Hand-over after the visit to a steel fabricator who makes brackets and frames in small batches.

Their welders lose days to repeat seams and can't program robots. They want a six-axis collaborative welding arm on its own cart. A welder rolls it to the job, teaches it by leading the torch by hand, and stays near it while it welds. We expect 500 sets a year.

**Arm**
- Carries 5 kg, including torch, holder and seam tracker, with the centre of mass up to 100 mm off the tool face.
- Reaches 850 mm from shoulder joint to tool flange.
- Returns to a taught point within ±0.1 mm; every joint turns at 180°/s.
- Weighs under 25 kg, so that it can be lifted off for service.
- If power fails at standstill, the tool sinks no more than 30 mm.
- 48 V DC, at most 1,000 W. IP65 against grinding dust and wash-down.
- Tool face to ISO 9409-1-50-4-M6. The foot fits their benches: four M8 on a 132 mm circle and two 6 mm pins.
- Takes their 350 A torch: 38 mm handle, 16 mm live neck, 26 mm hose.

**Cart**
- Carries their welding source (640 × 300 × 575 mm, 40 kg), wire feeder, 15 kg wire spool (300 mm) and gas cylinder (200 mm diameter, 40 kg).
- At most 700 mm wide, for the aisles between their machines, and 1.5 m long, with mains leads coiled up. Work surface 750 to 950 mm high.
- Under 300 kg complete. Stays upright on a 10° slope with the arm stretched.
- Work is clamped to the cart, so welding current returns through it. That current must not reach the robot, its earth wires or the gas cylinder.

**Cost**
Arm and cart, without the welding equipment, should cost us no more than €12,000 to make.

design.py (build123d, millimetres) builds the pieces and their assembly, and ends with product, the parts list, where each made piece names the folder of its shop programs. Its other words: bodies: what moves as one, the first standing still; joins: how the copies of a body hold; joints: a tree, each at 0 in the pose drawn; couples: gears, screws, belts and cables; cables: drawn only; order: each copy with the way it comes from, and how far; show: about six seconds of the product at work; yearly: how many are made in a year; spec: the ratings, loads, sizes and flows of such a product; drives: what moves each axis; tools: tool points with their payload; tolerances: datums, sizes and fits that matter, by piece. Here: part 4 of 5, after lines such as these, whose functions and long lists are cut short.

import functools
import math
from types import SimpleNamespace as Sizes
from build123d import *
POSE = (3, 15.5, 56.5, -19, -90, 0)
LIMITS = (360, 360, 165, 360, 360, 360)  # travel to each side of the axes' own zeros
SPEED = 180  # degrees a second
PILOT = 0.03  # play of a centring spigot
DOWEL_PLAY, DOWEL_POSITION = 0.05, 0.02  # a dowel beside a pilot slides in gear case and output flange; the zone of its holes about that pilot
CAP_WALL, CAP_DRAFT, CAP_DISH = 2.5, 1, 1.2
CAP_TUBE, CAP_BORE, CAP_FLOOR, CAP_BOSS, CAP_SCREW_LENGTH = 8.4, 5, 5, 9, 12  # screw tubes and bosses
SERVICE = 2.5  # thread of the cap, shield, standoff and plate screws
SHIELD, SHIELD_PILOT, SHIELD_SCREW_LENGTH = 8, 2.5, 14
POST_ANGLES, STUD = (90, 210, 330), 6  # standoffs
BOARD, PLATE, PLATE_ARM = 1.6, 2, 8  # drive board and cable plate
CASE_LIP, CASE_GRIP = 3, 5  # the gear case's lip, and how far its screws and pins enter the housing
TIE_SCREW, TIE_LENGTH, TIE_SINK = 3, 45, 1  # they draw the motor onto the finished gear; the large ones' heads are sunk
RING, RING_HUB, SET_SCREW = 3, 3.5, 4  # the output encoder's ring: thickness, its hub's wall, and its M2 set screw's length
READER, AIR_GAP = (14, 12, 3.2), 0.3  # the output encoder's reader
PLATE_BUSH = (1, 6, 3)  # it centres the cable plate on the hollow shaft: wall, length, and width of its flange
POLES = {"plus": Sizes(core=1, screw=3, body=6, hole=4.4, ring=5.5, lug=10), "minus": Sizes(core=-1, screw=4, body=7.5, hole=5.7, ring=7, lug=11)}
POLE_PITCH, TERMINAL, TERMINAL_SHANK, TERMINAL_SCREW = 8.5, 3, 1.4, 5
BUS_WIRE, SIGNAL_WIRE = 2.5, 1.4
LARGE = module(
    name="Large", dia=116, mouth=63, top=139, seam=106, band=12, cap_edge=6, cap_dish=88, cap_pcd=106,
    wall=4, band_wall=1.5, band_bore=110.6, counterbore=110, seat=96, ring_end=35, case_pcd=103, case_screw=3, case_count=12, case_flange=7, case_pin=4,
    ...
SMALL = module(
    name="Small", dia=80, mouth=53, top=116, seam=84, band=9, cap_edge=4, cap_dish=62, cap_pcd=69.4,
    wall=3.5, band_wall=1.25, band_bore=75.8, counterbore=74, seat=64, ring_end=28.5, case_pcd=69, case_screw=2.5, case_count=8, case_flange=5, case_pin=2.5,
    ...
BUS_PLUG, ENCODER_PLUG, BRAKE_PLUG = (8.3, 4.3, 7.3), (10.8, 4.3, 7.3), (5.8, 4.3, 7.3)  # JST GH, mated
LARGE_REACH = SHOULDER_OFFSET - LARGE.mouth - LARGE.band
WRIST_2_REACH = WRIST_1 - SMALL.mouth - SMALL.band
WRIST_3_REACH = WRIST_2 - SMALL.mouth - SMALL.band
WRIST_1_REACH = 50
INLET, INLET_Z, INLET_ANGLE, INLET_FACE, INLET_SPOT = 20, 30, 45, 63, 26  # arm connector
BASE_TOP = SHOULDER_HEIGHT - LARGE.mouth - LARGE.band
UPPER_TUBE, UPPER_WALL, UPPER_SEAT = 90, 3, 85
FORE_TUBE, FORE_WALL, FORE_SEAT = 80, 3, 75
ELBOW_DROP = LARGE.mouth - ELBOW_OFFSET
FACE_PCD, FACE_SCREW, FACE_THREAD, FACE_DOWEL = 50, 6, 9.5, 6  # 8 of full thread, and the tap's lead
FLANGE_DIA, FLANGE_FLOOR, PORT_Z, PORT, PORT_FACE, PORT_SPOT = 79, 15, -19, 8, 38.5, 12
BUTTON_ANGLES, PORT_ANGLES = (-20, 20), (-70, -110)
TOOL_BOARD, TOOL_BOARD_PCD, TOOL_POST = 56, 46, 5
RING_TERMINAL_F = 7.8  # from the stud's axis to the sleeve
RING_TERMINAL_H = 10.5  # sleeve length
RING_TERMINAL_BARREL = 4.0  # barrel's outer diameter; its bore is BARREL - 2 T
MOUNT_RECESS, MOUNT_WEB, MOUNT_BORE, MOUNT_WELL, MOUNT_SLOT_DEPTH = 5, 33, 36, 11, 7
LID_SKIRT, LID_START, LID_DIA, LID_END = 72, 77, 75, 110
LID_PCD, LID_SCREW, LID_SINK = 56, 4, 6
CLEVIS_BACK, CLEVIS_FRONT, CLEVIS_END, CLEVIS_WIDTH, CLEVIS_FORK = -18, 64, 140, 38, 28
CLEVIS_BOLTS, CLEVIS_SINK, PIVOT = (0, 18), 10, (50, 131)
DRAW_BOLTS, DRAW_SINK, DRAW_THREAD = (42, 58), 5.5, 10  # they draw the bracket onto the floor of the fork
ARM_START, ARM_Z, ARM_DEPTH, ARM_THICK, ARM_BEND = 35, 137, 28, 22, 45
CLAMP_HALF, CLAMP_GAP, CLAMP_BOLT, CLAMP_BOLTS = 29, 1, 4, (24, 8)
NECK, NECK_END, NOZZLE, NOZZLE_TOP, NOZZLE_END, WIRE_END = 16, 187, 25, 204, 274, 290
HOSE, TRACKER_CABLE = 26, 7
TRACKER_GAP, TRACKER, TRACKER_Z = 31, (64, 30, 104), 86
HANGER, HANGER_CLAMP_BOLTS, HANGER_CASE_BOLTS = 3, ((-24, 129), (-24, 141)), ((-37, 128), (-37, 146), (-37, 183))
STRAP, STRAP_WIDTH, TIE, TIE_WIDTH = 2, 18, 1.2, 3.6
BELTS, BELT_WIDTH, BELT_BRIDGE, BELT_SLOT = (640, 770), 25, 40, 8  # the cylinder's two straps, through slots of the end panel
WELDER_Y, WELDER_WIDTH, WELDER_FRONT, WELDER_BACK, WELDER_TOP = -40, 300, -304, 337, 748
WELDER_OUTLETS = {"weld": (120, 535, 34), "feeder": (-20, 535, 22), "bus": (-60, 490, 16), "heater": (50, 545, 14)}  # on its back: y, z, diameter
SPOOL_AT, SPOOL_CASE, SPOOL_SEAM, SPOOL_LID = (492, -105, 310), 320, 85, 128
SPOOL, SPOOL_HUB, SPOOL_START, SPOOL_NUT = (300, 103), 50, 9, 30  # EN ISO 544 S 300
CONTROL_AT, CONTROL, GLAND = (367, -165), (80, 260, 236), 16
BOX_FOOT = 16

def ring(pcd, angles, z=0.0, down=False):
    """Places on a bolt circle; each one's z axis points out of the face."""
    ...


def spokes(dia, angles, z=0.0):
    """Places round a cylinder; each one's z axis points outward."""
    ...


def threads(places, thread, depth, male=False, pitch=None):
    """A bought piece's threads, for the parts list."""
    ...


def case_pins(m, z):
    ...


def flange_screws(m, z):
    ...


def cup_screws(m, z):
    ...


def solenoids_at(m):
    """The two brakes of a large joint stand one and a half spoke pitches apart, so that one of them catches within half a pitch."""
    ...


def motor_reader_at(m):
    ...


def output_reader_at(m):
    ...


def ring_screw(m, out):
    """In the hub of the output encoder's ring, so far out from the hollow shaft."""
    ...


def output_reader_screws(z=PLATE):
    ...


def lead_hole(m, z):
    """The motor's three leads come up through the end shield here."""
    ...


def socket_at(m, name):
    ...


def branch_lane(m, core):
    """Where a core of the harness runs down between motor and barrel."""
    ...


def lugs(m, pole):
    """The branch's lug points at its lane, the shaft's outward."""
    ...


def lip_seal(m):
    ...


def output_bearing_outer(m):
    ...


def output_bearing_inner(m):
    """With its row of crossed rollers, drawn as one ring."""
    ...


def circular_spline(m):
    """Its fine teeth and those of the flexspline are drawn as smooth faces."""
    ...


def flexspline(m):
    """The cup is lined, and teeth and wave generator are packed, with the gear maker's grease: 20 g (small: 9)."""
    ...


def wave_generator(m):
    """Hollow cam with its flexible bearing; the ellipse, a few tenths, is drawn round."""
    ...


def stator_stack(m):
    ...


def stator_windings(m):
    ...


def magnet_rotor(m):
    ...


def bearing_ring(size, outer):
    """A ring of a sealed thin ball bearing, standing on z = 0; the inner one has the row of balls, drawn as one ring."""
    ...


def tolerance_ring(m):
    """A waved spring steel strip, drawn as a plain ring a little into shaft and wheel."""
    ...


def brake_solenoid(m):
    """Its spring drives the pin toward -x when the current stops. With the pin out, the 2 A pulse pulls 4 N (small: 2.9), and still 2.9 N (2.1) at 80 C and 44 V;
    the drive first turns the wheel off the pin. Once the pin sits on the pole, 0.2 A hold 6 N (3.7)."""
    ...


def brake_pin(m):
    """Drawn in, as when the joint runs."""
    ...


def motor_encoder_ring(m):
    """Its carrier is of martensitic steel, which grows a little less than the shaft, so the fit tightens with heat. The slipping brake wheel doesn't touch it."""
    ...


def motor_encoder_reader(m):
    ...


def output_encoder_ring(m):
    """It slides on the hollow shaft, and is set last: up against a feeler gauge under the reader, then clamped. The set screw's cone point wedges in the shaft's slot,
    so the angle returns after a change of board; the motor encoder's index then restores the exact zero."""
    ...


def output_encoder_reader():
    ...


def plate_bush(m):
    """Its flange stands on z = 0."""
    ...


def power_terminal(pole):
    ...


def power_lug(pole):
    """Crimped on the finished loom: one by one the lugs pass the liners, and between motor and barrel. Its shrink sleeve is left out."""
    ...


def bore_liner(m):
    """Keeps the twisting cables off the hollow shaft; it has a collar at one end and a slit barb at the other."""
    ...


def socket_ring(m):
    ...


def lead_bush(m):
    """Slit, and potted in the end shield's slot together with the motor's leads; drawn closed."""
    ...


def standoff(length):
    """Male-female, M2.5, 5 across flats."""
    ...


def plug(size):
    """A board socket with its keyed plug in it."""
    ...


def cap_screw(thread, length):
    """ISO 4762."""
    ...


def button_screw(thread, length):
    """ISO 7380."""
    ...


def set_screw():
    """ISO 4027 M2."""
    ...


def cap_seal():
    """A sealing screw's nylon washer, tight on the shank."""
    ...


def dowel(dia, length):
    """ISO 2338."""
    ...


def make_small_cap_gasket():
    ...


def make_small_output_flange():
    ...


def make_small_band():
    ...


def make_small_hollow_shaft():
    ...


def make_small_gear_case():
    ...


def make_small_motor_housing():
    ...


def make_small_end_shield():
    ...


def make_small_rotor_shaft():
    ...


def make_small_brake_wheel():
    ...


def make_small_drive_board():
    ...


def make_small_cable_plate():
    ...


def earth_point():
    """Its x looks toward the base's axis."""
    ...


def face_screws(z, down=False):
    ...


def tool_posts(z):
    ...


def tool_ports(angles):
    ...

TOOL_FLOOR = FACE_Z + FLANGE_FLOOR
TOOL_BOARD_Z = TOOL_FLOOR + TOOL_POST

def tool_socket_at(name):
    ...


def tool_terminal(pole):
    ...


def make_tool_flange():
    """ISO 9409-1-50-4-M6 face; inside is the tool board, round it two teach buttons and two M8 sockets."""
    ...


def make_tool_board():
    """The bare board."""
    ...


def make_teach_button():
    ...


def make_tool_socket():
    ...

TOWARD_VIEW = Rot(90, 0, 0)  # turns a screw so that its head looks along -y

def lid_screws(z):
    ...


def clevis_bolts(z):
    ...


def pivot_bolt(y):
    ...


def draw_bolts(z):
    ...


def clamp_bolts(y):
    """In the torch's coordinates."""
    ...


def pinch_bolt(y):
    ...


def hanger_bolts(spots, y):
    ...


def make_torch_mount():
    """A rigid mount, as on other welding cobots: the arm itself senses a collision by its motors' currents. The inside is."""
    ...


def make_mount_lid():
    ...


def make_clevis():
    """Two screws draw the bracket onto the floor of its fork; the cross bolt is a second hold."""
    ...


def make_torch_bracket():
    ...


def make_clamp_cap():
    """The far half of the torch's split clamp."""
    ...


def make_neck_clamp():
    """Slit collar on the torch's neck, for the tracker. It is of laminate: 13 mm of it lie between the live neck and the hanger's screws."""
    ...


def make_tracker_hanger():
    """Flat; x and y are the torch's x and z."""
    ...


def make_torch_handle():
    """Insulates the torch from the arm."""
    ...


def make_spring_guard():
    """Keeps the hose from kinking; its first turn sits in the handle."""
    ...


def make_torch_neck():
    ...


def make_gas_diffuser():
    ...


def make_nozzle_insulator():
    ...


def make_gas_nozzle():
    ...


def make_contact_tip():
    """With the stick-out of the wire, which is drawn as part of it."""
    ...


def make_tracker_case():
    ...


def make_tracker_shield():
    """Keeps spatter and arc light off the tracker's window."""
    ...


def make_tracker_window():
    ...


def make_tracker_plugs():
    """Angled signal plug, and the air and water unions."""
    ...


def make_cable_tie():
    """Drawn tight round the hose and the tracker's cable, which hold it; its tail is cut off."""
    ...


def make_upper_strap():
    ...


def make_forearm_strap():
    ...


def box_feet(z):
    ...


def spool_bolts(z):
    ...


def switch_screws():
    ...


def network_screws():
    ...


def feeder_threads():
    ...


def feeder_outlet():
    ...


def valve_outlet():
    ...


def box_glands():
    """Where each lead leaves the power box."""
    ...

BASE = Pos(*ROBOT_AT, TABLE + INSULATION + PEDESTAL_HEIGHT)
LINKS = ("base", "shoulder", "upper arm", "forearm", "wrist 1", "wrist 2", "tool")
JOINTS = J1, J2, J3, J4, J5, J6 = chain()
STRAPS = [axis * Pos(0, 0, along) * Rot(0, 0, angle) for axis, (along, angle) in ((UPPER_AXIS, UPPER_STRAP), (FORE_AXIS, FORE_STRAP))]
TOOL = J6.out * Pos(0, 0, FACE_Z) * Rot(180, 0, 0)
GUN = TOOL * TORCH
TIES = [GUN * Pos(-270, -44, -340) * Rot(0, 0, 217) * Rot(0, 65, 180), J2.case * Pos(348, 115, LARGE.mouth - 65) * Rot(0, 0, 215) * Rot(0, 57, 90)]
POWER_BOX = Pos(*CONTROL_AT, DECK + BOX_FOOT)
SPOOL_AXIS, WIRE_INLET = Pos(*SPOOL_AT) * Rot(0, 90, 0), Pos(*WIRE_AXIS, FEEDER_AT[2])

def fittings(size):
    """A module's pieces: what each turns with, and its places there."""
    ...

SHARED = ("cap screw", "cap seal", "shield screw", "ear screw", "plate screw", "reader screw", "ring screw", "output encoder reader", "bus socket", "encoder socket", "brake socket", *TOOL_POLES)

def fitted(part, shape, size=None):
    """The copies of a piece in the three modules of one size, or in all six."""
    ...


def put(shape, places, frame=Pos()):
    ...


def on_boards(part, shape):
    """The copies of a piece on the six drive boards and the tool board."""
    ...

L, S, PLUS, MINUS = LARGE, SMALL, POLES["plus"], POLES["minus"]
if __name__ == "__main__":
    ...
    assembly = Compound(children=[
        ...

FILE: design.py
        *fitted("cap gasket", make_small_cap_gasket(), S),  # Small cap gasket
        *fitted("band", make_small_band(), S),  # Small band
        *fitted("output flange", make_small_output_flange(), S),  # Small output flange
        *fitted("hollow shaft", make_small_hollow_shaft(), S),  # Small hollow shaft
        *fitted("gear case", make_small_gear_case(), S),  # Small gear case
        *fitted("motor housing", make_small_motor_housing(), S),  # Small motor housing
        *fitted("end shield", make_small_end_shield(), S),  # Small end shield
        *fitted("rotor shaft", make_small_rotor_shaft(), S),  # Small rotor shaft
        *fitted("brake wheel", make_small_brake_wheel(), S),  # Small brake wheel
        *fitted("drive board", make_small_drive_board(), S),  # Small drive board
        *fitted("cable plate", make_small_cable_plate(), S),  # Small cable plate
        *fitted("socket ring", socket_ring(S), S),  # Small socket ring
        *fitted("lip seal", lip_seal(S), S),  # Small lip seal
        *fitted("output bearing outer ring", output_bearing_outer(S), S),  # Small output bearing outer ring
        *fitted("output bearing inner ring", output_bearing_inner(S), S),  # Small output bearing inner ring
        *fitted("circular spline", circular_spline(S), S),  # Small circular spline
        *fitted("flexspline", flexspline(S), S),  # Small flexspline
        *fitted("wave generator", wave_generator(S), S),  # Small wave generator
        *fitted("stator stack", stator_stack(S), S),  # Small stator stack
        *fitted("stator windings", stator_windings(S), S),  # Small stator windings
        *fitted("magnet rotor", magnet_rotor(S), S),  # Small magnet rotor
        *fitted("front bearing outer ring", bearing_ring(S.front, True), S),  # Small front bearing outer ring
        *fitted("front bearing inner ring", bearing_ring(S.front, False), S),  # Small front bearing inner ring
        *fitted("rear bearing outer ring", bearing_ring(S.rear, True), S),  # Small rear bearing outer ring
        *fitted("rear bearing inner ring", bearing_ring(S.rear, False), S),  # Small rear bearing inner ring
        *fitted("shaft bearing outer ring", bearing_ring(S.inner, True), S),  # Small shaft bearing outer ring
        *fitted("shaft bearing inner ring", bearing_ring(S.inner, False), S),  # Small shaft bearing inner ring
        *fitted("tolerance ring", tolerance_ring(S), S),  # Small tolerance ring
        *fitted("brake solenoid", brake_solenoid(S), S),  # Small brake solenoid
        *fitted("brake pin", brake_pin(S), S),  # Small brake pin
        *fitted("motor encoder ring", motor_encoder_ring(S), S),  # Small motor encoder ring
        *fitted("motor encoder reader", motor_encoder_reader(S), S),  # Small motor encoder reader
        *fitted("output encoder ring", output_encoder_ring(S), S),  # Small output encoder ring
        *fitted("plate bush", plate_bush(S), S),  # Small plate bush
        *fitted("motor socket", plug(S.motor_plug), S),  # Small motor socket
        *fitted("bore liner", bore_liner(S), S),  # Small bore liner
        *fitted("lead bush", lead_bush(S), S),  # Small lead bush
        *fitted("standoff", standoff(S.post), S),  # Small standoff
        *fitted("dowel", dowel(S.dowel, 10), S),  # Small dowel
        *fitted("collar screw", button_screw(S.collar_screw, S.collar_length), S),  # Small collar screw
        *fitted("flange screw", cap_screw(S.flange_screw, S.flange_length), S),  # Small flange screw
        *fitted("cup screw", cap_screw(S.cup_screw, S.cup_length), S),  # Small cup screw
        *fitted("tie screw", cap_screw(TIE_SCREW, TIE_LENGTH), S),  # Small tie screw
        *fitted("bearing screw", cap_screw(S.gear_screw, S.bearing_length), S),  # Small bearing screw
        *fitted("case screw", cap_screw(S.case_screw, S.case_length), S),  # Small case screw
        *fitted("case pin", dowel(S.case_pin, 2 * CASE_GRIP), S),  # Small case pin
        *fitted("collar pin", dowel(S.collar_pin, S.pin_length), S),  # Small collar pin

        *fitted("cap screw", cap_screw(SERVICE, CAP_SCREW_LENGTH)),  # Cap screw
        *fitted("cap seal", cap_seal()),  # Cap seal
        *fitted("shield screw", cap_screw(SERVICE, SHIELD_SCREW_LENGTH)),  # Shield screw
        *fitted("ear screw", cap_screw(2, 6)),  # Ear screw
        *fitted("plate screw", cap_screw(SERVICE, 6)),  # Plate screw
        *fitted("reader screw", cap_screw(2, 5)),  # Reader screw
        *fitted("ring screw", set_screw()),  # Ring screw
        *fitted("output encoder reader", output_encoder_reader()),  # Output encoder reader
        *fitted("bus socket", plug(BUS_PLUG)),  # Bus socket
        *fitted("encoder socket", plug(ENCODER_PLUG)),  # Encoder socket
        *fitted("brake socket", plug(BRAKE_PLUG)),  # Brake socket
        *on_boards("plus terminal", power_terminal(PLUS)),  # Plus terminal
        *on_boards("minus terminal", power_terminal(MINUS)),  # Minus terminal
        *on_boards("plus lug", power_lug(PLUS)),  # Plus lug
        *on_boards("minus lug", power_lug(MINUS)),  # Minus lug
        *on_boards("plus screw", cap_screw(PLUS.screw, TERMINAL_SCREW)),  # Plus screw
        *on_boards("minus screw", cap_screw(MINUS.screw, TERMINAL_SCREW)),  # Minus screw

        J6.out * make_tool_flange(),  # Tool flange-1
        *put(standoff(TOOL_POST), tool_posts(TOOL_FLOOR), J6.out),  # Tool standoff
        J6.out * Pos(0, 0, TOOL_BOARD_Z) * make_tool_board(),  # Tool board-1
        *put(cap_screw(SERVICE, 5), tool_posts(TOOL_BOARD_Z + BOARD), J6.out),  # Tool board screw
        *put(plug(BUS_PLUG), [tool_socket_at("bus"), tool_socket_at("button")], J6.out),  # Tool signal socket
        J6.out * tool_socket_at("port") * plug(ENCODER_PLUG),  # Tool port socket-1
        *put(make_teach_button(), tool_ports(BUTTON_ANGLES), J6.out),  # Teach button
        *put(make_tool_socket(), tool_ports(PORT_ANGLES), J6.out),  # Tool port

        TOOL * make_torch_mount(),  # Torch mount-1
        TOOL * Pos(FACE_PCD / 2, 0, -6) * dowel(FACE_DOWEL, 12),  # Mount dowel-1
        *put(cap_screw(FACE_SCREW, 40), face_screws(MOUNT_WEB), TOOL),  # Mount screw
        TOOL * make_mount_lid(),  # Mount lid-1
        *put(cap_screw(LID_SCREW, 20), lid_screws(LID_END - LID_SINK), TOOL),  # Lid screw
        TOOL * make_clevis(),  # Clevis-1
        *put(cap_screw(6, 30), clevis_bolts(CLEVIS_END - CLEVIS_SINK), TOOL),  # Clevis screw
        TOOL * make_torch_bracket(),  # Torch bracket-1
        TOOL * pivot_bolt(3 - CLEVIS_WIDTH / 2) * cap_screw(6, 35),  # Bracket screw-1
        *put(cap_screw(5, 16), draw_bolts(LID_END + DRAW_SINK), TOOL),  # Draw screw
        GUN * make_clamp_cap(),  # Clamp cap-1
        *put(cap_screw(CLAMP_BOLT, 30), clamp_bolts(4.5 - ARM_THICK - CLAMP_GAP / 2), GUN),  # Clamp screw
        GUN * make_torch_handle(),  # Torch handle-1
        GUN * make_spring_guard(),  # Spring guard-1
        GUN * make_torch_neck(),  # Torch neck-1
        GUN * make_gas_diffuser(),  # Gas diffuser-1
        GUN * make_nozzle_insulator(),  # Nozzle insulator-1
        GUN * make_gas_nozzle(),  # Gas nozzle-1
        GUN * make_contact_tip(),  # Contact tip-1
        GUN * make_neck_clamp(),  # Neck clamp-1
        GUN * pinch_bolt(5 - TRACKER[1] / 2) * cap_screw(5, 25),  # Pinch screw-1
        GUN * Pos(0, -TRACKER[1] / 2, 0) * TOWARD_VIEW * make_tracker_hanger(),  # Tracker hanger-1
        *put(button_screw(5, 12), hanger_bolts(HANGER_CLAMP_BOLTS, -TRACKER[1] / 2 - HANGER), GUN),  # Hanger screw
        *put(button_screw(3, 8), hanger_bolts(HANGER_CASE_BOLTS, -TRACKER[1] / 2 - HANGER), GUN),  # Tracker screw
        GUN * make_tracker_case(),  # Tracker case-1
        GUN * make_tracker_shield(),  # Tracker shield-1
        GUN * make_tracker_window(),  # Tracker window-1
        GUN * make_tracker_plugs(),  # Tracker plugs-1
        STRAPS[0] * make_upper_strap(),  # Upper strap-1
        STRAPS[1] * make_forearm_strap(),  # Forearm strap-1
        *put(make_cable_tie(), TIES),  # Cable tie
    ])


# ================================================================ parts list
WHITE, GREY, BLACK, CART_BLACK = "#ecebe6 paint", "#8a8d94 plastic", "#151517 paint", "#24262c paint"
CAST, BAR, STEEL = "aluminium A356", "aluminium 6061-T6", "mild steel S235"


def made(material, finish, *pieces):
    return {name: {"folder": name.lower().replace(" ", "_"), "material": material, "finish": finish} for name in pieces}


def unit(name, *parts, **more):
    """The pieces of one bought unit: (piece, material, finish, grams)."""
    return {piece: {"bought": name, "material": material, "finish": finish, "grams": grams, **more} for piece, material, finish, grams in parts}


def standard(pieces):
    return {piece: {"bought": name} for piece, name in pieces.items()}


def brass_standoff(piece, length):
    holes = threads([Pos()], SERVICE, STUD, male=True) + threads([Pos(0, 0, length)], SERVICE, min(STUD, length - 0.5))
    return unit(f"male-female hexagon standoff M2.5 x {length} + {STUD}, 5 across flats, brass", (piece, "brass", "brass", round(0.15 * length, 1)), threads=holes)


def module_pieces(m, series, gear, motor, grams, motor_plug):
    size, steel = m.name, "bearing steel"
    pieces = {
        **made("PC-ABS", GREY, f"{size} cap"), **made("foam", "black rubber", f"{size} cap gasket"), **made("rubber EPDM", "#8a8d94 rubber", f"{size} band"),
        **made(BAR, "aluminium", *[f"{size} {p}" for p in ("output flange", "hollow shaft", "gear case", "motor housing", "end shield")]),
        **made("steel C45", "steel", f"{size} rotor shaft", f"{size} brake wheel"), **made("FR4", "green", f"{size} drive board"),
        **made("aluminium 5052-H32", "aluminium", f"{size} cable plate"),
        **unit(f"rotary lip seal {m.hub} x {m.counterbore} x {m.seal_width}, NBR", (f"{size} lip seal", "rubber NBR", "black rubber", m.seal_width)),
        **unit(f"sealed crossed roller bearing, {m.bearing_od} x {m.bearing_width}, rollers {m.roller} on {m.rollers}",
               (f"{size} output bearing outer ring", steel, "ground steel", grams["output"][0]), (f"{size} output bearing inner ring", steel, "ground steel", grams["output"][1])),
        **unit(f"strain wave reducer, {series} cup component set {m.gear}, {m.ratio} to 1, {gear}", (f"{size} circular spline", "ductile iron", "steel", grams["gear"][0]),
               (f"{size} flexspline", "alloy steel", "steel", grams["gear"][1]), (f"{size} wave generator", steel, "ground steel", grams["gear"][2])),
        **unit(f"frameless torque motor {m.stator} x {m.stack}, bore {m.rotor_bore}, {motor}", (f"{size} stator stack", "laminated silicon steel", "steel", grams["motor"][0]),
               (f"{size} stator windings", "copper, potted", "copper", grams["motor"][1]), (f"{size} magnet rotor", "steel ring with neodymium magnets", "nickel", grams["motor"][2])),
        **unit(f"tolerance ring {m.tail:g} x {m.wheel_bore} x {m.wheel}, slips at {m.slip} N m", (f"{size} tolerance ring", "stainless spring steel", "steel", round(m.slip / 3, 1))),
        **unit(f"spring-applied pin brake, pulse solenoid 48 V, held at 1 W, coil 24 ohm, pulled in with 2 A for 30 ms, pin {m.pin}, stroke {m.stroke}, spring {m.spring} N",
               (f"{size} brake solenoid", "zinc steel", "zinc steel", grams["brake"]), (f"{size} brake pin", "hardened steel", "steel", round(m.pin ** 3 / 30, 1))),
        **unit(f"magnetic ring encoder 3.3 V, incremental, 2560 counts and index, steel hub, bore {m.tail:g}", (f"{size} motor encoder ring", "stainless steel 420", "blackened steel", grams["rings"][0]),
               (f"{size} motor encoder reader", "PBT", "black plastic", 2)),
        **unit(ENCODER_NAME, (f"{size} output encoder ring", "aluminium", "blackened steel", grams["rings"][1])),
        **unit(f"flanged polymer plain bush {m.inner[0]} x {m.inner[0] + 2 * PLATE_BUSH[0]} x {PLATE_BUSH[1]}", (f"{size} plate bush", "PA6 with PTFE", "dark grey plastic", round(0.035 * m.inner[0], 1))),
        **unit(motor_plug, (f"{size} motor socket", "PA6", "black plastic", 2)),
        **unit(f"PTFE cable liner, snap bush {m.shaft_bore} x {m.shaft_bore - 2 * m.liner:g}", (f"{size} bore liner", "PTFE", "white plastic", round(0.78 * m.shaft_bore * m.liner, 1))),
        **unit(f"nylon cable bush for a {m.bush} mm hole", (f"{size} lead bush", "PA6", "black plastic", 0.1)),
        **brass_standoff(f"{size} standoff", m.post),
        **standard({f"{size} socket ring": f"ORING {m.spigot - 2 * m.cord:g}x{m.cord}", f"{size} dowel": f"ISO2338 {m.dowel}x10", f"{size} collar screw": f"ISO7380 M{m.collar_screw}x{m.collar_length}",
                    f"{size} flange screw": f"ISO4762 M{m.flange_screw}x{m.flange_length}", f"{size} cup screw": f"ISO4762 M{m.cup_screw}x{m.cup_length}",
                    f"{size} tie screw": f"ISO4762 M{TIE_SCREW}x{TIE_LENGTH}", f"{size} case screw": f"ISO4762 M{m.case_screw}x{m.case_length}",
                    f"{size} bearing screw": f"ISO4762 M{m.gear_screw}x{m.bearing_length}", f"{size} case pin": f"ISO2338 {m.case_pin}x{2 * CASE_GRIP}",
                    f"{size} collar pin": f"ISO2338 {m.collar_pin}x{m.pin_length}"})}
    for place, (bore, dia, width) in (("front", m.front), ("rear", m.rear), ("shaft", m.inner)):  # their pressed rings take up the wider clearance
        half = round(0.0022 * (dia ** 2 - bore ** 2) * width, 1)
        pieces |= unit(f"sealed thin section ball bearing {bore} x {dia} x {width}, clearance C3", *[(f"{size} {place} bearing {side} ring", steel, "ground steel", half) for side in ("outer", "inner")])
    pieces[f"{size} output bearing inner ring"]["threads"] = (threads(flange_screws(m, m.bearing_z), m.flange_screw, 2 * m.flange_screw)
                                                              + threads(cup_screws(m, m.bearing_end), m.cup_screw, m.cup_thread))
    pieces[f"{size} output encoder ring"]["threads"] = threads(ring_screw(m, RING_HUB), 2, RING_HUB)
    return pieces


def pole_pieces(name):
    thread, pole = POLES[name].screw, name.capitalize()
    return {**unit(f"solder-in board terminal M{thread} x {TERMINAL}, tinned brass, 50 A", (f"{pole} terminal", "brass", "tin", round(0.22 * thread, 1)),
                   threads=threads([Pos(0, 0, TERMINAL)], thread, TERMINAL + TERMINAL_SHANK)),
            **unit(f"crimp ring terminal M{thread}, narrow, 1.5-2.5 mm2, 27 A", (f"{pole} lug", "copper, tinned", "tin", 0.6)),
            **standard({f"{pole} screw": f"ISO4762 M{thread}x{TERMINAL_SCREW}"})}


TORCH_NAME, TRACKER_NAME = "robot MIG torch 350 A, air-cooled, straight neck, with 3 m hose", "laser seam tracker 24 V 8 W"
FRONT_NAME = "MIG torch front end 350 A: diffuser, insulator, nozzle and 1.2 mm tip"
SOURCE_NAME, FEEDER_NAME = "pulse MIG welding source 350 A with EtherCAT", "wire feeder 24 V 80 W, four rolls"
ENCODER_NAME = "magnetic ring encoder 3.3 V, absolute, 19 bit, with non-volatile turn counter and hub"
SEAL_SCREW_NAME = f"socket head sealing screw M{SERVICE} x {CAP_SCREW_LENGTH} with captive nylon washer and dry locking patch"
GH = "JST GH board socket with plug, {} poles, 1 A"
PIECES = {
    **made(CAST, WHITE, "Large housing", "Elbow", "Wrist 1 housing", "Wrist 2 housing", "Wrist 3 housing"),
    **made(BAR, WHITE, "Base", "Upper arm tube", "Forearm tube"), **made(BAR, "aluminium", "Arm collar", "Tool flange", "Clamp cap"),
    **made("rubber EPDM", "#8a8d94 rubber", "Wide band"), **made("FR4", "green", "Tool board"), **made("aluminium 5052-H32", "aluminium", "Tracker hanger"),
    **made(BAR, "#151517 anodised aluminium", "Torch mount", "Mount lid", "Clevis", "Torch bracket"), **made(BAR, "aluminium", "Large heat block"),
    **made("phenolic laminate", "#151517 plastic", "Neck clamp", "Pedestal plate"), **made("PP", "black plastic", "Source chock", "Cylinder ring", "Cylinder cradle"),
    **made("rubber EPDM", "black rubber", "Cylinder mat"),
    **made(STEEL, CART_BLACK, "Deck", "Ballast bar", "Castor pad", "Post", "Holder rail", "Side rail", "End rail", "Robot rail", "Handle cheek", "Handle grip", "Back panel", "End panel", "Spool post"),
    **made(STEEL, "blackened steel", "Pedestal", "Table", "Table lug"), **made("steel DC01", "#b4b5b0 paint", "Pendant holder"),
    **module_pieces(LARGE, "high-torque hollow", "140 N m mean, 217 N m peak", "1.5 N m, 48 V 15 A, 3700 rpm",
                    dict(output=(308, 437), gear=(210, 84, 126), motor=(177, 175, 127), brake=12, rings=(23, 9)),
                    "MR30 board socket with plug, 3 poles, 15 A, 30 A peak"),
    **module_pieces(SMALL, "hollow", "24 N m", "0.42 N m, 48 V 4.4 A, 3800 rpm", dict(output=(116, 113), gear=(75, 30, 45), motor=(69, 43, 49), brake=6, rings=(10, 4)),
                    "Molex Nano-Fit board socket with plug, 3 poles, 8 A"),
    **unit("thermal gap pad 20 x 17 x 3, 6 W/mK", ("Large heat pad", "silicone", "#7f8fa8 rubber", 3)),
    **unit(SEAL_SCREW_NAME, ("Cap screw", "steel", "blackened steel", 0.7), threads=threads([Pos()], SERVICE, CAP_SCREW_LENGTH, male=True)),
    **unit(SEAL_SCREW_NAME, ("Cap seal", "PA6", "black plastic", 0.01)),
    **unit("set screw with cone point ISO 4027 M2 x 4", ("Ring screw", "steel", "blackened steel", 0.1), threads=threads([Pos()], 2, SET_SCREW - 0.75, male=True)),
    **unit(ENCODER_NAME, ("Output encoder reader", "PBT", "black plastic", 1.5), threads=threads(output_reader_screws(0), 2, READER[2])),
    **unit(GH.format(4), ("Bus socket", "PA6", "white plastic", 0.4), ("Tool signal socket", "PA6", "white plastic", 0.4)),
    **unit(GH.format(6), ("Encoder socket", "PA6", "white plastic", 0.5), ("Tool port socket", "PA6", "white plastic", 0.5)),
    **unit(GH.format(2), ("Brake socket", "PA6", "white plastic", 0.3)), **pole_pieces("plus"), **pole_pieces("minus"),
    **brass_standoff("Tool standoff", TOOL_POST),
    **unit("M20 panel socket with plug, 48 V 25 A, earth and bus, IP67", ("Arm connector", "zinc", "nickel", 70), threads=threads([Pos()], INLET, 10, male=True)),
    **unit("crimp ring terminal M4, blue, 1.5-2.5 mm2", ("Earth terminal", "copper, tinned", "tin", 0.74), ("Earth terminal sleeve", "pvc", "blue plastic", 0.09)),
    **unit("M8 push button 24 V, IP67", ("Teach button", "stainless steel", "steel", 4), threads=threads([Pos()], PORT, 9, male=True, pitch=1)),
    **unit("M8 panel socket, 6 poles, 24 V 1 A, IP67", ("Tool port", "brass", "nickel", 4), threads=threads([Pos()], PORT, 9, male=True, pitch=1)),
    **unit(TORCH_NAME, ("Torch handle", "PA6-GF30", "black plastic", 330), ("Spring guard", "spring steel", "blackened steel", 55), ("Torch neck", "brass", "brass", 440)),
    **unit(FRONT_NAME, ("Gas diffuser", "brass", "brass", 65), ("Nozzle insulator", "phenolic", "#6b4a2c plastic", 7),
           ("Gas nozzle", "copper", "#7a4a2a paint", 80), ("Contact tip", "copper", "copper", 12)),
    **unit("Euro torch connector with kink guard", ("Hose plug", "PA6-GF30", "black plastic", 420), threads=threads([Pos()], 34, 10, male=True, pitch=1.5)),
    **unit(TRACKER_NAME, ("Tracker case", "aluminium", "#d9b35c paint", 380), ("Tracker shield", "aluminium", BLACK, 45), ("Tracker window", "glass", "clear", 2),
           ("Tracker plugs", "brass", "nickel", 75)),
    **unit(f"hose strap with buckle, for {UPPER_TUBE} mm", ("Upper strap", "fabric", "black fabric", 18), flexible=True),
    **unit(f"hose strap with buckle, for {FORE_TUBE} mm", ("Forearm strap", "fabric", "black fabric", 17), flexible=True),
    **unit(f"nylon cable tie {TIE_WIDTH} x 150", ("Cable tie", "PA6", "white plastic", 0.7), flexible=True),
    **unit(f"cylinder strap {BELT_WIDTH} mm with cam buckle, 250 kg", ("Cylinder strap", "fabric", "black fabric", 75), flexible=True),
    **unit("blind rivet nut M6, flat head, sheet 0.5-3, steel", ("Rivet nut", "zinc steel", "zinc steel", 4.3), threads=threads([Pos(0, 0, -7.5)], 6, 6.5)),
    **unit("swivel castor with brake, 125 x 37 PU, plate 100 x 85, 200 kg, locked", ("Castor fork", "steel", "zinc steel", 890), ("Castor wheel", "polyurethane", "dark grey plastic", 358)),
    **unit(SOURCE_NAME, ("Welding source", "steel", "#1b1b1d paint", 39000), ("Source trims", "ABS", "#dc3a22 plastic", 900), ("Lifting eye", "steel", "zinc steel", 60),
           ("Source cord gland", "PA6", "black plastic", 17), ("Trim screw", "steel", "blackened steel", 2.4), ("Source foot", "PA6", "black plastic", 8)),
    **unit(FEEDER_NAME, ("Wire feeder", "steel", "#dc3a22 paint", 6000), threads=threads(feeder_threads(), 8, 14) + threads([feeder_outlet()], 34, 12, pitch=1.5)),
    **unit(FEEDER_NAME, ("Wire inlet", "PA6", "#dc3a22 plastic", 5)),
    **unit("spool case for S 300 spools, with braked hub", ("Spool holder", "PP", "#2a2b2e plastic", 800),
           threads=threads(spool_bolts(0), 8, SPOOL_START - 0.5) + threads([Pos(0, 0, SPOOL_LID - 5)], SPOOL_NUT, 10, male=True, pitch=2)),
    **unit("screw lid for an S 300 spool case", ("Spool lid", "PP", "#2a2b2e plastic", 310), threads=threads([Pos(0, 0, SPOOL_LID - 3)], SPOOL_NUT, 12.6, pitch=2)),
    **unit("welding wire G3Si1 1.2 mm, 15 kg on an S 300 spool", ("Wire spool", "steel", "copper", 15700)),

    **unit("robot controller, earthed, with mains fuse, power supply 48 V 1000 W, output breaker, brake chopper, timed safety contactors with reset input, and Ethernet",
           ("Power box", "steel", "#d8d8d2 paint", 4500), threads=threads(box_glands().values(), GLAND, 9) + threads(box_feet(0), 6, 10)),
    **unit("stand-off insulator 20 x 16, M6 male and female", ("Box insulator", "glass-filled polyester", "#8c2a1e plastic", 14),
           threads=threads([Pos()], 6, 8, male=True) + threads([Pos(0, 0, BOX_FOOT)], 6, 8)),
    **unit("insulating flanged bush for M8, 12 x 16, collar 18 x 3", ("Pedestal bush", "epoxy glass laminate", "black plastic", 3)),
    **unit("earthed mains plug CEE 7/7, 16 A, with the controller's cord", ("Mains plug", "PVC", "black plastic", 45)),
    **unit("earthed three-phase plug IEC 60309, 32 A, with the welding source's cord", ("Source plug", "PA6", "#c8262a plastic", 270)),
    **unit("hand box with emergency stop (2 NC) and start, pause and reset buttons (1 NO each), 24 V, with magnet", ("Stop box", "ABS", "#e3b81f plastic", 250)),
    **unit("enclosed lockable main switch, 2 poles, 230 V 20 A, with earth terminal and two cord glands", ("Main switch", "PC", "#c8262a plastic", 280), threads=threads(switch_screws(), 5, 10)),
    **unit("RJ45 feed-through panel socket, D series, insulated shell, for the teach tablet or pendant", ("Network socket", "PA6", "black plastic", 20), threads=threads(network_screws(), 3, 5)),
    **unit("shielding gas cylinder 30 l with valve", ("Gas cylinder", "steel", "#aab0b8 paint", 40000), ("Cylinder valve", "brass", BLACK, 900)),
    **unit("gas regulator with gauge, flow meter and 36 V heater with thermostat and thermal fuse", ("Regulator", "brass", "chrome", 800), ("Pressure gauge", "brass", "#e3c520 plastic", 110), ("Flow tube", "PC", "clear", 15)),
    **unit("welding return clamp 500 A", ("Return clamp", "brass", "#5a3a28 paint", 380)),
    **unit("welder's magnet square 72", ("Small magnet", "steel", "#a8902c paint", 280)), **unit("welder's magnet square 100", ("Large magnet", "steel", "#a8902c paint", 620)),
    **unit("steel test block for welding", ("Test plate", "steel", "blackened steel", 2470), prop=True),
    **standard({"Castor screw": "ISO4762 M8x16", "Holder screw": "ISO7380 M6x20", "Table screw": "ISO7380 M8x12", "Feeder screw": "ISO4762 M8x70", "Switch screw": "ISO7380 M5x10", "Network screw": "ISO7380 M3x6",
                "Cable gland": "GLAND M16", "Foot ring": "ORING 112x2", "Collar ring": "ORING 97x1.5", "Draw screw": "ISO4762 M5x16", "Pedestal nut": "ISO4032 M8",
                "Earth screw": "ISO4762 M4x8", "Pedestal screw": "ISO4762 M8x40", "Base dowel": "ISO2338 6x16", "Base screw": "ISO4762 M8x35", "Arm collar screw": "ISO7380 M4x12",
                "Shield screw": "ISO4762 M2.5x14", "Ear screw": "ISO4762 M2x6", "Plate screw": "ISO4762 M2.5x6",
                "Reader screw": "ISO4762 M2x5", "Large heat screw": "ISO4762 M2.5x10", "Large spline screw": "ISO4762 M4x20", "Arm collar pin": "ISO2338 4x14", "Link pin": "ISO2338 4x6",
                "Tool board screw": "ISO4762 M2.5x5", "Mount dowel": "ISO2338 6x12", "Mount screw": "ISO4762 M6x40",
                "Lid screw": "ISO4762 M4x20", "Clevis screw": "ISO4762 M6x30", "Bracket screw": "ISO4762 M6x35", "Clamp screw": "ISO4762 M4x30",
                "Pinch screw": "ISO4762 M5x25", "Hanger screw": "ISO7380 M5x12", "Tracker screw": "ISO7380 M3x8", "Pedestal washer": "ISO7089 M8", "Deck washer": "ISO7089 M6",
                "Deck screw": "ISO4762 M6x30", "Box screw": "ISO4762 M6x12", "Cradle washer": "ISO7089 M6", "Cradle screw": "ISO4762 M6x20", "Spool screw": "ISO10642 M8x16"})}
PIECES["Tracker case"]["threads"] = threads(hanger_bolts(HANGER_CASE_BOLTS, -TRACKER[1] / 2), 3, 7)
PIECES["Torch neck"]["threads"] = threads([Pos(0, 0, NECK_END + 5)], 12, 10, male=True, pitch=1)
PIECES["Gas diffuser"]["threads"] = threads([Pos(0, 0, NECK_END + 6)], 12, 11, pitch=1)
PIECES["Cylinder valve"]["threads"] = threads(valve_outlet(), 12, 16, pitch=1.5)
PIECES["Regulator"]["threads"] = threads(spokes(55, [0]), 12, 13.5, male=True, pitch=1.5)


# ================================================================ links, joins and axes
def numbered(piece, count, first=1):
    return [f"{piece}-{first + k}" for k in range(count)]


def copies(j, *parts):
    """The names of these pieces' copies in one module."""
    names = []
    for part in parts:
        count = len(fittings(j.m.name)[part][1])
        names += numbered(part.capitalize(), count, 1 + sum(len(fittings(k.m.name)[part][1]) for k in JOINTS[:j.index])) if part in SHARED else numbered(f"{j.m.name} {part}", count, j.index % 3 * count + 1)
    return names


def one(j, part):
    return copies(j, part)[0]


def turning_with(j, side):
    return copies(j, *[part for part, (its, _) in fittings(j.m.name).items() if its == side])


def way(frame, x=0, y=0, z=1):
    """A direction of a frame, in the product's coordinates."""
    return [round(v, 6) for v in (frame * Pos(x, y, z)).position - frame.position]


def spot(frame, x=0, y=0, z=0):
    return [round(v, 3) for v in (frame * Pos(x, y, z)).position]


TORCH_COPIES, FRONT_COPIES, TRACKER_COPIES = [[f"{piece}-1" for piece, entry in PIECES.items() if entry.get("bought") == name] for name in (TORCH_NAME, FRONT_NAME, TRACKER_NAME)]
TOOL_TERMINALS, TOOL_LUGS, TOOL_LUG_SCREWS = [[f"{name.capitalize()} {part}-{2 * len(JOINTS) + 1}" for name in POLES] for part in ("terminal", "lug", "screw")]
TOOL_SOCKET_COPIES = [*TOOL_TERMINALS, "Tool signal socket-1", "Tool signal socket-2", "Tool port socket-1"]
BOARD_SOCKETS = ("plus terminal", "minus terminal", "bus socket", "encoder socket", "motor socket", "brake socket")
BODIES = {link: [] for link in LINKS}
BODIES["upper arm"] += ["Upper arm tube-1", "Upper strap-1", "Cable tie-2", *numbered("Arm collar", 2), *numbered("Collar ring", 2), *numbered("Wide band", 2),
                        *numbered("Arm collar screw", 2 * LARGE.collar_count), *numbered("Arm collar pin", 2), *numbered("Link pin", 4)]
BODIES["forearm"] += ["Elbow-1", "Forearm tube-1", "Forearm strap-1", *numbered("Link pin", 4, 5)]
BODIES["tool"] += ["Tool flange-1", "Tool board-1", "Torch mount-1", "Mount dowel-1", "Mount lid-1", "Clevis-1", "Torch bracket-1", "Bracket screw-1", "Clamp cap-1",
                   "Neck clamp-1", "Pinch screw-1", "Tracker hanger-1", "Cable tie-1", *TOOL_SOCKET_COPIES, *TOOL_LUGS, *TOOL_LUG_SCREWS, *TORCH_COPIES, *FRONT_COPIES, *TRACKER_COPIES]
for piece, count in (("Tool standoff", 3), ("Tool board screw", 3), ("Teach button", 2), ("Tool port", 2), ("Mount screw", 4), ("Lid screw", 4),
                     ("Clevis screw", 2), ("Draw screw", 2), ("Clamp screw", 4), ("Hanger screw", 2), ("Tracker screw", 3)):
    BODIES["tool"] += numbered(piece, count)

RAIL_POSTS = {"Holder rail-1": (1, 3), "Holder rail-2": (1, 3), "Side rail-1": (1, 3), "Side rail-2": (2, 4), "Side rail-3": (2, 4), "End rail-1": (1, 2), "Robot rail-1": (3, 4)}
# Dowels (m6 in reamed H7 holes) and lip seals are oversize as sold, but are drawn at their nominal sizes
JOINS = [
    *[[name, "Deck-1", "weld"] for name in numbered("Post", 4) + numbered("Castor pad", 4) + ["Ballast bar-1", "Spool post-1"]], *[[name, "Table-1", "weld"] for name in numbered("Table lug", 4)],
    *[[rail, f"Post-{k}", "weld"] for rail, ends in RAIL_POSTS.items() for k in ends],
    *[[f"Handle cheek-{k}", other, "weld"] for k in (1, 2) for other in ("End rail-1", "Handle grip-1")],
    ["Back panel-1", "Side rail-2", "weld"], ["Back panel-1", "Side rail-3", "weld"], *[["End panel-1", other, "weld"] for other in ("Robot rail-1", "Post-3", "Post-4")],
    *[[name, f"Holder rail-{k // 2 + 1}", "crimp"] for k, name in enumerate(numbered("Rivet nut", 4))],
    *[[strap, other, "tie"] for strap in numbered("Cylinder strap", 2) for other in ("Gas cylinder-1", "End panel-1")],
    *[[foot, "Deck-1", "rests"] for foot in numbered("Source foot", 4)], ["Cylinder mat-1", "Deck-1", "glue"], ["Gas cylinder-1", "Cylinder mat-1", "rests"], ["Test plate-1", "Table-1", "rests"],
    ["Stop box-1", "Post-2", "magnet"], *[[magnet, "Table-1", "magnet"] for magnet in ("Small magnet-1", "Large magnet-1", "Large magnet-2")],
    ["Return clamp-1", "Table-1", "clamp"], ["Base dowel-1", "Pedestal-1", "press"], ["Base dowel-2", "Pedestal-1", "press"],
    ["Arm collar-1", "Upper arm tube-1", "glue"], ["Arm collar-2", "Upper arm tube-1", "glue"], ["Elbow-1", "Forearm tube-1", "glue"], ["Wrist 1 housing-1", "Forearm tube-1", "glue"],
    *[[f"Arm collar pin-{k}", f"Arm collar-{k}", "press"] for k in (1, 2)],
    *[[pin, ("Upper arm tube-1", "Forearm tube-1")[k // 4], "press"] for k, pin in enumerate(numbered("Link pin", 8))],
    ["Upper strap-1", "Upper arm tube-1", "tie"], ["Forearm strap-1", "Forearm tube-1", "tie"], ["Mount dowel-1", "Tool flange-1", "press"],
    ["Torch handle-1", "Clamp cap-1", "clamp"], ["Torch handle-1", "Torch bracket-1", "clamp"], ["Neck clamp-1", "Torch neck-1", "clamp"],
    *[[socket, "Tool board-1", "solder"] for socket in TOOL_SOCKET_COPIES]]
MODULE_JOINS = [
    ("hollow shaft", "output flange", "glue"), ("dowel", "output bearing inner ring", "press"), ("stator stack", "motor housing", "glue"), ("magnet rotor", "rotor shaft", "glue"),
    ("wave generator", "rotor shaft", "press"), ("motor encoder ring", "rotor shaft", "press"),
    ("tolerance ring", "rotor shaft", "press"), ("brake wheel", "tolerance ring", "press"),  # a friction grip that slips over its rated torque
    ("front bearing inner ring", "rotor shaft", "press"), ("rear bearing inner ring", "rotor shaft", "press"), ("shaft bearing outer ring", "rotor shaft", "press"),
    ("front bearing outer ring", "motor housing", "press"), ("rear bearing outer ring", "end shield", "glue"), ("shaft bearing inner ring", "hollow shaft", "glue"),
    ("bore liner", "hollow shaft", "snap"), ("lead bush", "end shield", "glue"), ("plate bush", "cable plate", "press")]

AXES, COUPLES, DRIVES = [], [], []
for j in JOINTS:
    BODIES[j.case_link] += [j.housing, *turning_with(j, "case")]
    BODIES[j.out_link] += turning_with(j, "out") + turning_with(j, "shaft")
    BODIES[f"{j.name} rotor"] = turning_with(j, "rotor")
    JOINS += [[one(j, a), one(j, b), how] for a, b, how in MODULE_JOINS] + [[one(j, "lip seal"), j.housing, "press"]]
    JOINS += [[socket, one(j, "drive board"), "solder"] for socket in copies(j, *BOARD_SOCKETS)]
    JOINS += [[pin, j.housing, "press"] for pin in copies(j, "case pin")] + [[pin, one(j, "output flange"), "press"] for pin in copies(j, "collar pin")]
    if j.m is LARGE:  # the pad sticks by its own adhesive
        JOINS.append([*copies(j, "heat pad", "heat block"), "glue"])
    centre, axis, limit, angle = spot(j.case, z=j.m.mouth), way(j.case, z=j.sense), LIMITS[j.index], POSE[j.index]
    AXES += [
        # The range is the bare arm's; the controller keeps torch and hose clear of arm, cart and gas cylinder
        {"name": j.name, "type": "hinge", "on": LINKS[j.index], "moves": LINKS[j.index + 1], "at": centre, "axis": axis, "range": [-limit - angle, limit - angle]},
        {"name": f"{j.name} rotor", "type": "hinge", "on": j.case_link, "moves": f"{j.name} rotor", "at": centre, "axis": axis}]
    for place, solenoid, pin, which in zip(solenoids_at(j.m), copies(j, "brake solenoid"), copies(j, "brake pin"), ("", " 2")):
        BODIES[f"{j.name} brake pin{which}"] = [pin]
        AXES.append({"name": f"{j.name} brake{which}", "type": "slide", "on": j.case_link, "moves": f"{j.name} brake pin{which}", "at": spot(j.case * place, z=j.m.solenoid[2] / 2),
                     "axis": way(j.case * place, -1, 0, 0), "range": [0, j.m.stroke], "holds_by": [solenoid, pin]})
    # The housings of J1 and J2 turn and their cups stand; at the other joints the cup turns
    COUPLES.append({"follows": f"{j.name} rotor", "drive": j.name, "ratio": j.m.ratio if j.index < 2 else -j.m.ratio, "between": copies(j, "wave generator", "flexspline"), "unit": True})
    DRIVES.append({"joint": j.name, "by": copies(j, "stator stack", "magnet rotor"), "rated": j.m.rated, "peak": j.m.peak, "speed": SPEED, "brake": True})
BODIES["spool"] = ["Wire spool-1"]
AXES.append({"name": "spool", "type": "hinge", "on": "base", "moves": "spool", "at": spot(SPOOL_AXIS, z=SPOOL_START + SPOOL[1] / 2), "axis": way(SPOOL_AXIS)})


def dowelled(face, pilot, holes, dia):
    """Dowel holes are placed from the seating face and the pilot, so that any two pieces of a lot go together. face, pilot: a diameter and a height on each."""
    return {"datums": [spot(Rot(0, 0, 90), across / 2, z=z) for across, z in (face, pilot)],
            "features": [{"at": spot(p), "d": round(dia, 2), "size": "H7", "position": DOWEL_POSITION} for p in holes]}


TOLERANCES = {}
for j, m in ((j, j.m) for j in JOINTS):
    ledge, seat_middle = (m.seat + 1.5, m.seat_z), (m.seat_z + m.ring_end) / 2
    TOLERANCES |= {
        j.housing.rpartition("-")[0]: dowelled(ledge, (m.seat, seat_middle), case_pins(m, m.seat_z + CASE_GRIP / 2), m.case_pin),
        f"{m.name} gear case": dowelled(ledge, (m.seat - PILOT, seat_middle), case_pins(m, m.seat_z - CASE_GRIP / 2), m.case_pin + DOWEL_PLAY),
        f"{m.name} output flange": dowelled((m.flange_pcd, m.bearing_z), (m.flange_pilot - PILOT, m.bearing_z + 1), ring(m.flange_pcd, [0], m.bearing_z / 2), m.dowel + DOWEL_PLAY)}


RED, BLUE, DARK = "red plastic", "blue plastic", "black plastic"


def wire(d, finish, *corners):
    """A cable by way of its corners (link, point), each rounded to a little over three diameters."""
    points = [Vector(p) for _, p in corners]
    legs = [(b - a).normalized() for a, b in zip(points, points[1:])]
    through = [(corners[0][0], points[0], legs[0])]
    for (link, _), corner, into, out in zip(corners[1:], points[1:], legs, legs[1:]):
        back = 3.1 * d * math.tan(math.radians(into.get_angle(out)) / 2)
        through += [(link, corner - into * back, into), (link, corner + out * back, out)]
    through.append((corners[-1][0], points[-1], legs[-1]))
    kept = [b for a, b in zip([None, *through], through) if a is None or (b[1] - a[1]).dot(a[2]) > 0.4 * d or b is through[-1]]
    if (kept[-1][1] - kept[-2][1]).length < 0.4 * d:
        del kept[-2]
    return {"d": d, "finish": finish, "through": [[link, [round(v, 2) for v in p], [round(v, 4) for v in t]] for link, p, t in kept]}


def hanging(d, finish, *rows):
    """A cable that hangs in a smooth curve through its points (link, point) or (link, point, direction)."""
    points = [Vector(row[1]) for row in rows]
    through = []
    for k, row in enumerate(rows):
        before, after = points[max(k - 1, 0)], points[min(k + 1, len(rows) - 1)]
        along = Vector(row[2]) if len(row) > 2 else sum([leg.normalized() for leg in (points[k] - before, after - points[k]) if leg.length], Vector())
        through.append([row[0], [round(v, 2) for v in points[k]], [round(v, 4) for v in along.normalized()]])
    return {"d": d, "finish": finish, "through": through}


def crown(m, d=BUS_WIRE + 0.4):
    """The height at which leads cross under the cap."""
    return m.top - CAP_DISH - CAP_WALL - d / 2 - 0.2


def rise(j, place, under=0.0):
    """From a place in a module straight up to the crown, or to so far under it."""
    p = place.position
    return [(j.case_link, spot(j.case, *p)), (j.case_link, spot(j.case, p.X, p.Y, crown(j.m) - under))]


def plug_top(m, socket, offset=0.0):
    return socket_at(m, socket) * Pos(offset, 0, (m.motor_plug if socket == "motor" else BUS_PLUG)[2])


def pole_of(core):
    return POLES["plus" if core > 0 else "minus"]


def lug_end(lug, core):
    return lug * Pos(pole_of(core).lug, 0, RING_TERMINAL_BARREL / 2)


def from_bus(j, end):
    """The bus reaches J1 and J2 by the shaft, and the others by the branch."""
    return rise(j, plug_top(j.m, "bus in" if (end == "shaft") == (j.index < 2) else "bus out"))


def down_shaft(j, core):
    """From the board over the cable plate, into the hollow shaft. Cores: -1 and 1 are the 48 V pair, which leaves its lugs flat and rises in a half loop; 0 is the bus."""
    m = j.m
    lane = (Rot(0, 0, m.sockets["shaft power"][0] - (70 * core if core else 180)) * Pos(m.shaft_bore / 4, 0, 0)).position
    if core:
        top, end, loop = crown(m, m.power_wire), lug_end(lugs(m, pole_of(core))[1], core), 3.1 * m.power_wire
        start = [(j.case_link, spot(j.case * end, *p)) for p in ((0, 0, 0), (loop, 0, 0), (loop, -5 * core, top - end.position.Z))]
    else:
        top, start = crown(m), from_bus(j, "shaft")
    return start + [(j.case_link, spot(j.case, lane.X, lane.Y, z)) for z in (top, m.board_z - 10)]


def into_branch(j, core, reach):
    """From the board, down between motor and barrel, and out along the branch."""
    m, (x, y, _) = j.m, branch_lane(j.m, core)
    if core:
        end = lug_end(lugs(m, pole_of(core))[0], core)
        top, start = end.position.Z, [(j.case_link, spot(j.case * end))]
    else:
        top, start = crown(m), from_bus(j, "branch")
    return start + [(j.case_link, spot(j.case, *p)) for p in ((x, y, top), (x, y, m.mouth), (reach - 3, y, m.mouth))]


def harness(core):
    """One core of the chain from the base's socket to the tool board."""
    finish, y = {-1: DARK, 0: BLUE, 1: RED}[core], 3 * core
    thick, thin = (LARGE.power_wire, SMALL.power_wire) if core else (BUS_WIRE, BUS_WIRE)
    inlet = BASE * Rot(0, 0, INLET_ANGLE)
    foot = [("base", spot(inlet, *p)) for p in ((0, y, BASE_TOP), (0, y, INLET_Z), (INLET_FACE - 10, y, INLET_Z))]
    bend = [("forearm", spot(J3.out, *p)) for p in ((0, y, -LARGE.band), (0, y, ELBOW_DROP + 25), (25, y, ELBOW_DROP))]
    flange = [("tool", spot(J6.out, -1.5 if core else 2.5, 2 * core, z)) for z in (4, -12 if core else -8)]
    if core:
        end = J6.out * lug_end(tool_terminal(pole_of(core)) * Pos(0, 0, TERMINAL), core)
        flange += [("tool", spot(end, *p)) for p in ((3.6 * thin, 0, 7 * thin), (3.6 * thin, 0, 0), (0, 0, 0))]
    else:
        flange += [("tool", spot(J6.out * tool_socket_at("bus"), z=BUS_PLUG[2] + z)) for z in (5, 0)]
    return [wire(thick, finish, *down_shaft(J1, core), *foot),
            wire(thick, finish, *into_branch(J1, core, LARGE_REACH), *down_shaft(J2, core)[::-1]),
            wire(thick, finish, *into_branch(J2, core, LARGE_REACH), *into_branch(J3, core, LARGE_REACH)[::-1]),
            wire(thick, finish, *down_shaft(J3, core), *bend, *into_branch(J4, core, WRIST_1_REACH)[::-1]),
            wire(thin, finish, *down_shaft(J4, core), *into_branch(J5, core, WRIST_2_REACH)[::-1]),
            wire(thin, finish, *down_shaft(J5, core), *into_branch(J6, core, WRIST_3_REACH)[::-1]),
            wire(thin, finish, *down_shaft(J6, core), *flange)]


def earth_wire():
    """From the base's socket to its own screw."""
    terminal, inlet = BASE * earth_point(), BASE * Rot(0, 0, INLET_ANGLE)
    corners = (spot(inlet, INLET_FACE - 10, 0, INLET_Z + 5), spot(inlet, 32, 0, INLET_Z + 5), *[spot(terminal, x, 0, RING_TERMINAL_BARREL / 2) for x in (34, RING_TERMINAL_F + RING_TERMINAL_H)])
    return wire(2.6, "green and yellow plastic", *[("base", p) for p in corners])


def module_leads(j):
    """Motor phases, brake and both encoders, each to its socket on the joint's board."""
    m = j.m
    coil_end = lead_hole(m, m.stack_z + m.stack + m.overhang)
    ends = [(m.phase_wire, finish, hole, plug_top(m, "motor", k * m.motor_plug[0] / 3.5))
            for k, finish, hole in zip((-1, 0, 1), (RED, "yellow plastic", DARK), [coil_end * p for p in ring(1.16 * m.phase_wire, (-60, 180, 60))])]
    # The second brake's leads pass under the bus cable
    brakes = [wire(1, finish, *rise(j, place * Pos(m.solenoid[0] - 2, 0.8 * k, m.solenoid[2]), under), *rise(j, plug_top(m, socket, 0.6 * k), under)[::-1])
              for place, socket, under in zip(solenoids_at(m), ("brake", "brake 2"), (0, 9)) for k, finish in ((-1, DARK), (1, RED))]
    ends += [(SIGNAL_WIRE, "grey plastic", motor_reader_at(m) * Pos(9.3, 0, m.headroom), plug_top(m, "motor encoder")),
             (0.8, "white plastic", output_reader_at(m) * Pos(10, -5, 0), plug_top(m, "output encoder"))]
    return brakes + [wire(d, finish, *rise(j, start), *rise(j, end)[::-1]) for d, finish, start, end in ends]


def tool_leads():
    leads = []
    for socket, angles, d, cores in (("button", BUTTON_ANGLES, 0.8, (-0.6, 0.6)), ("port", PORT_ANGLES, SIGNAL_WIRE, (0,))):
        for side, port in zip((-2, 2), tool_ports(angles)):
            for core in cores:
                start, end = J6.out * port * Pos(0, core, -9), J6.out * tool_socket_at(socket) * Pos(side + core, 0, BUS_PLUG[2])
                corners = (spot(start), spot(start, z=-4), spot(end, z=PORT_Z - TOOL_BOARD_Z - BOARD - BUS_PLUG[2]), spot(end))
                leads.append(wire(d, "grey plastic", *[("tool", p) for p in corners]))
    return leads


def in_strap(link, strap, tube):
    return link, spot(strap, (tube + HOSE) / 2 + 1), way(strap, z=-1)


def in_tie(link, tie, beside=0.0):
    return link, spot(tie, beside), way(tie)


def on_torch(x, y, z):
    return "tool", spot(GUN, x, y, z)


def on_forearm(x, y, z):
    return "forearm", spot(J3.out, x, y, ELBOW_DROP + z)


def on_upper_arm(x, y, z):
    return "upper arm", spot(J2.case, x, y, LARGE.mouth + z)


def on_cart(*points):
    return [("base", p) for p in points]


def into_box(gland):
    place = POWER_BOX * box_glands()[gland]
    return [("base", spot(place, z=z), way(place, z=-1)) for z in (30, 0)]


def from_source(outlet):
    y, z, _ = WELDER_OUTLETS[outlet]
    return "base", (WELDER_BACK + 20, WELDER_Y + y, z), (1, 0, 0)
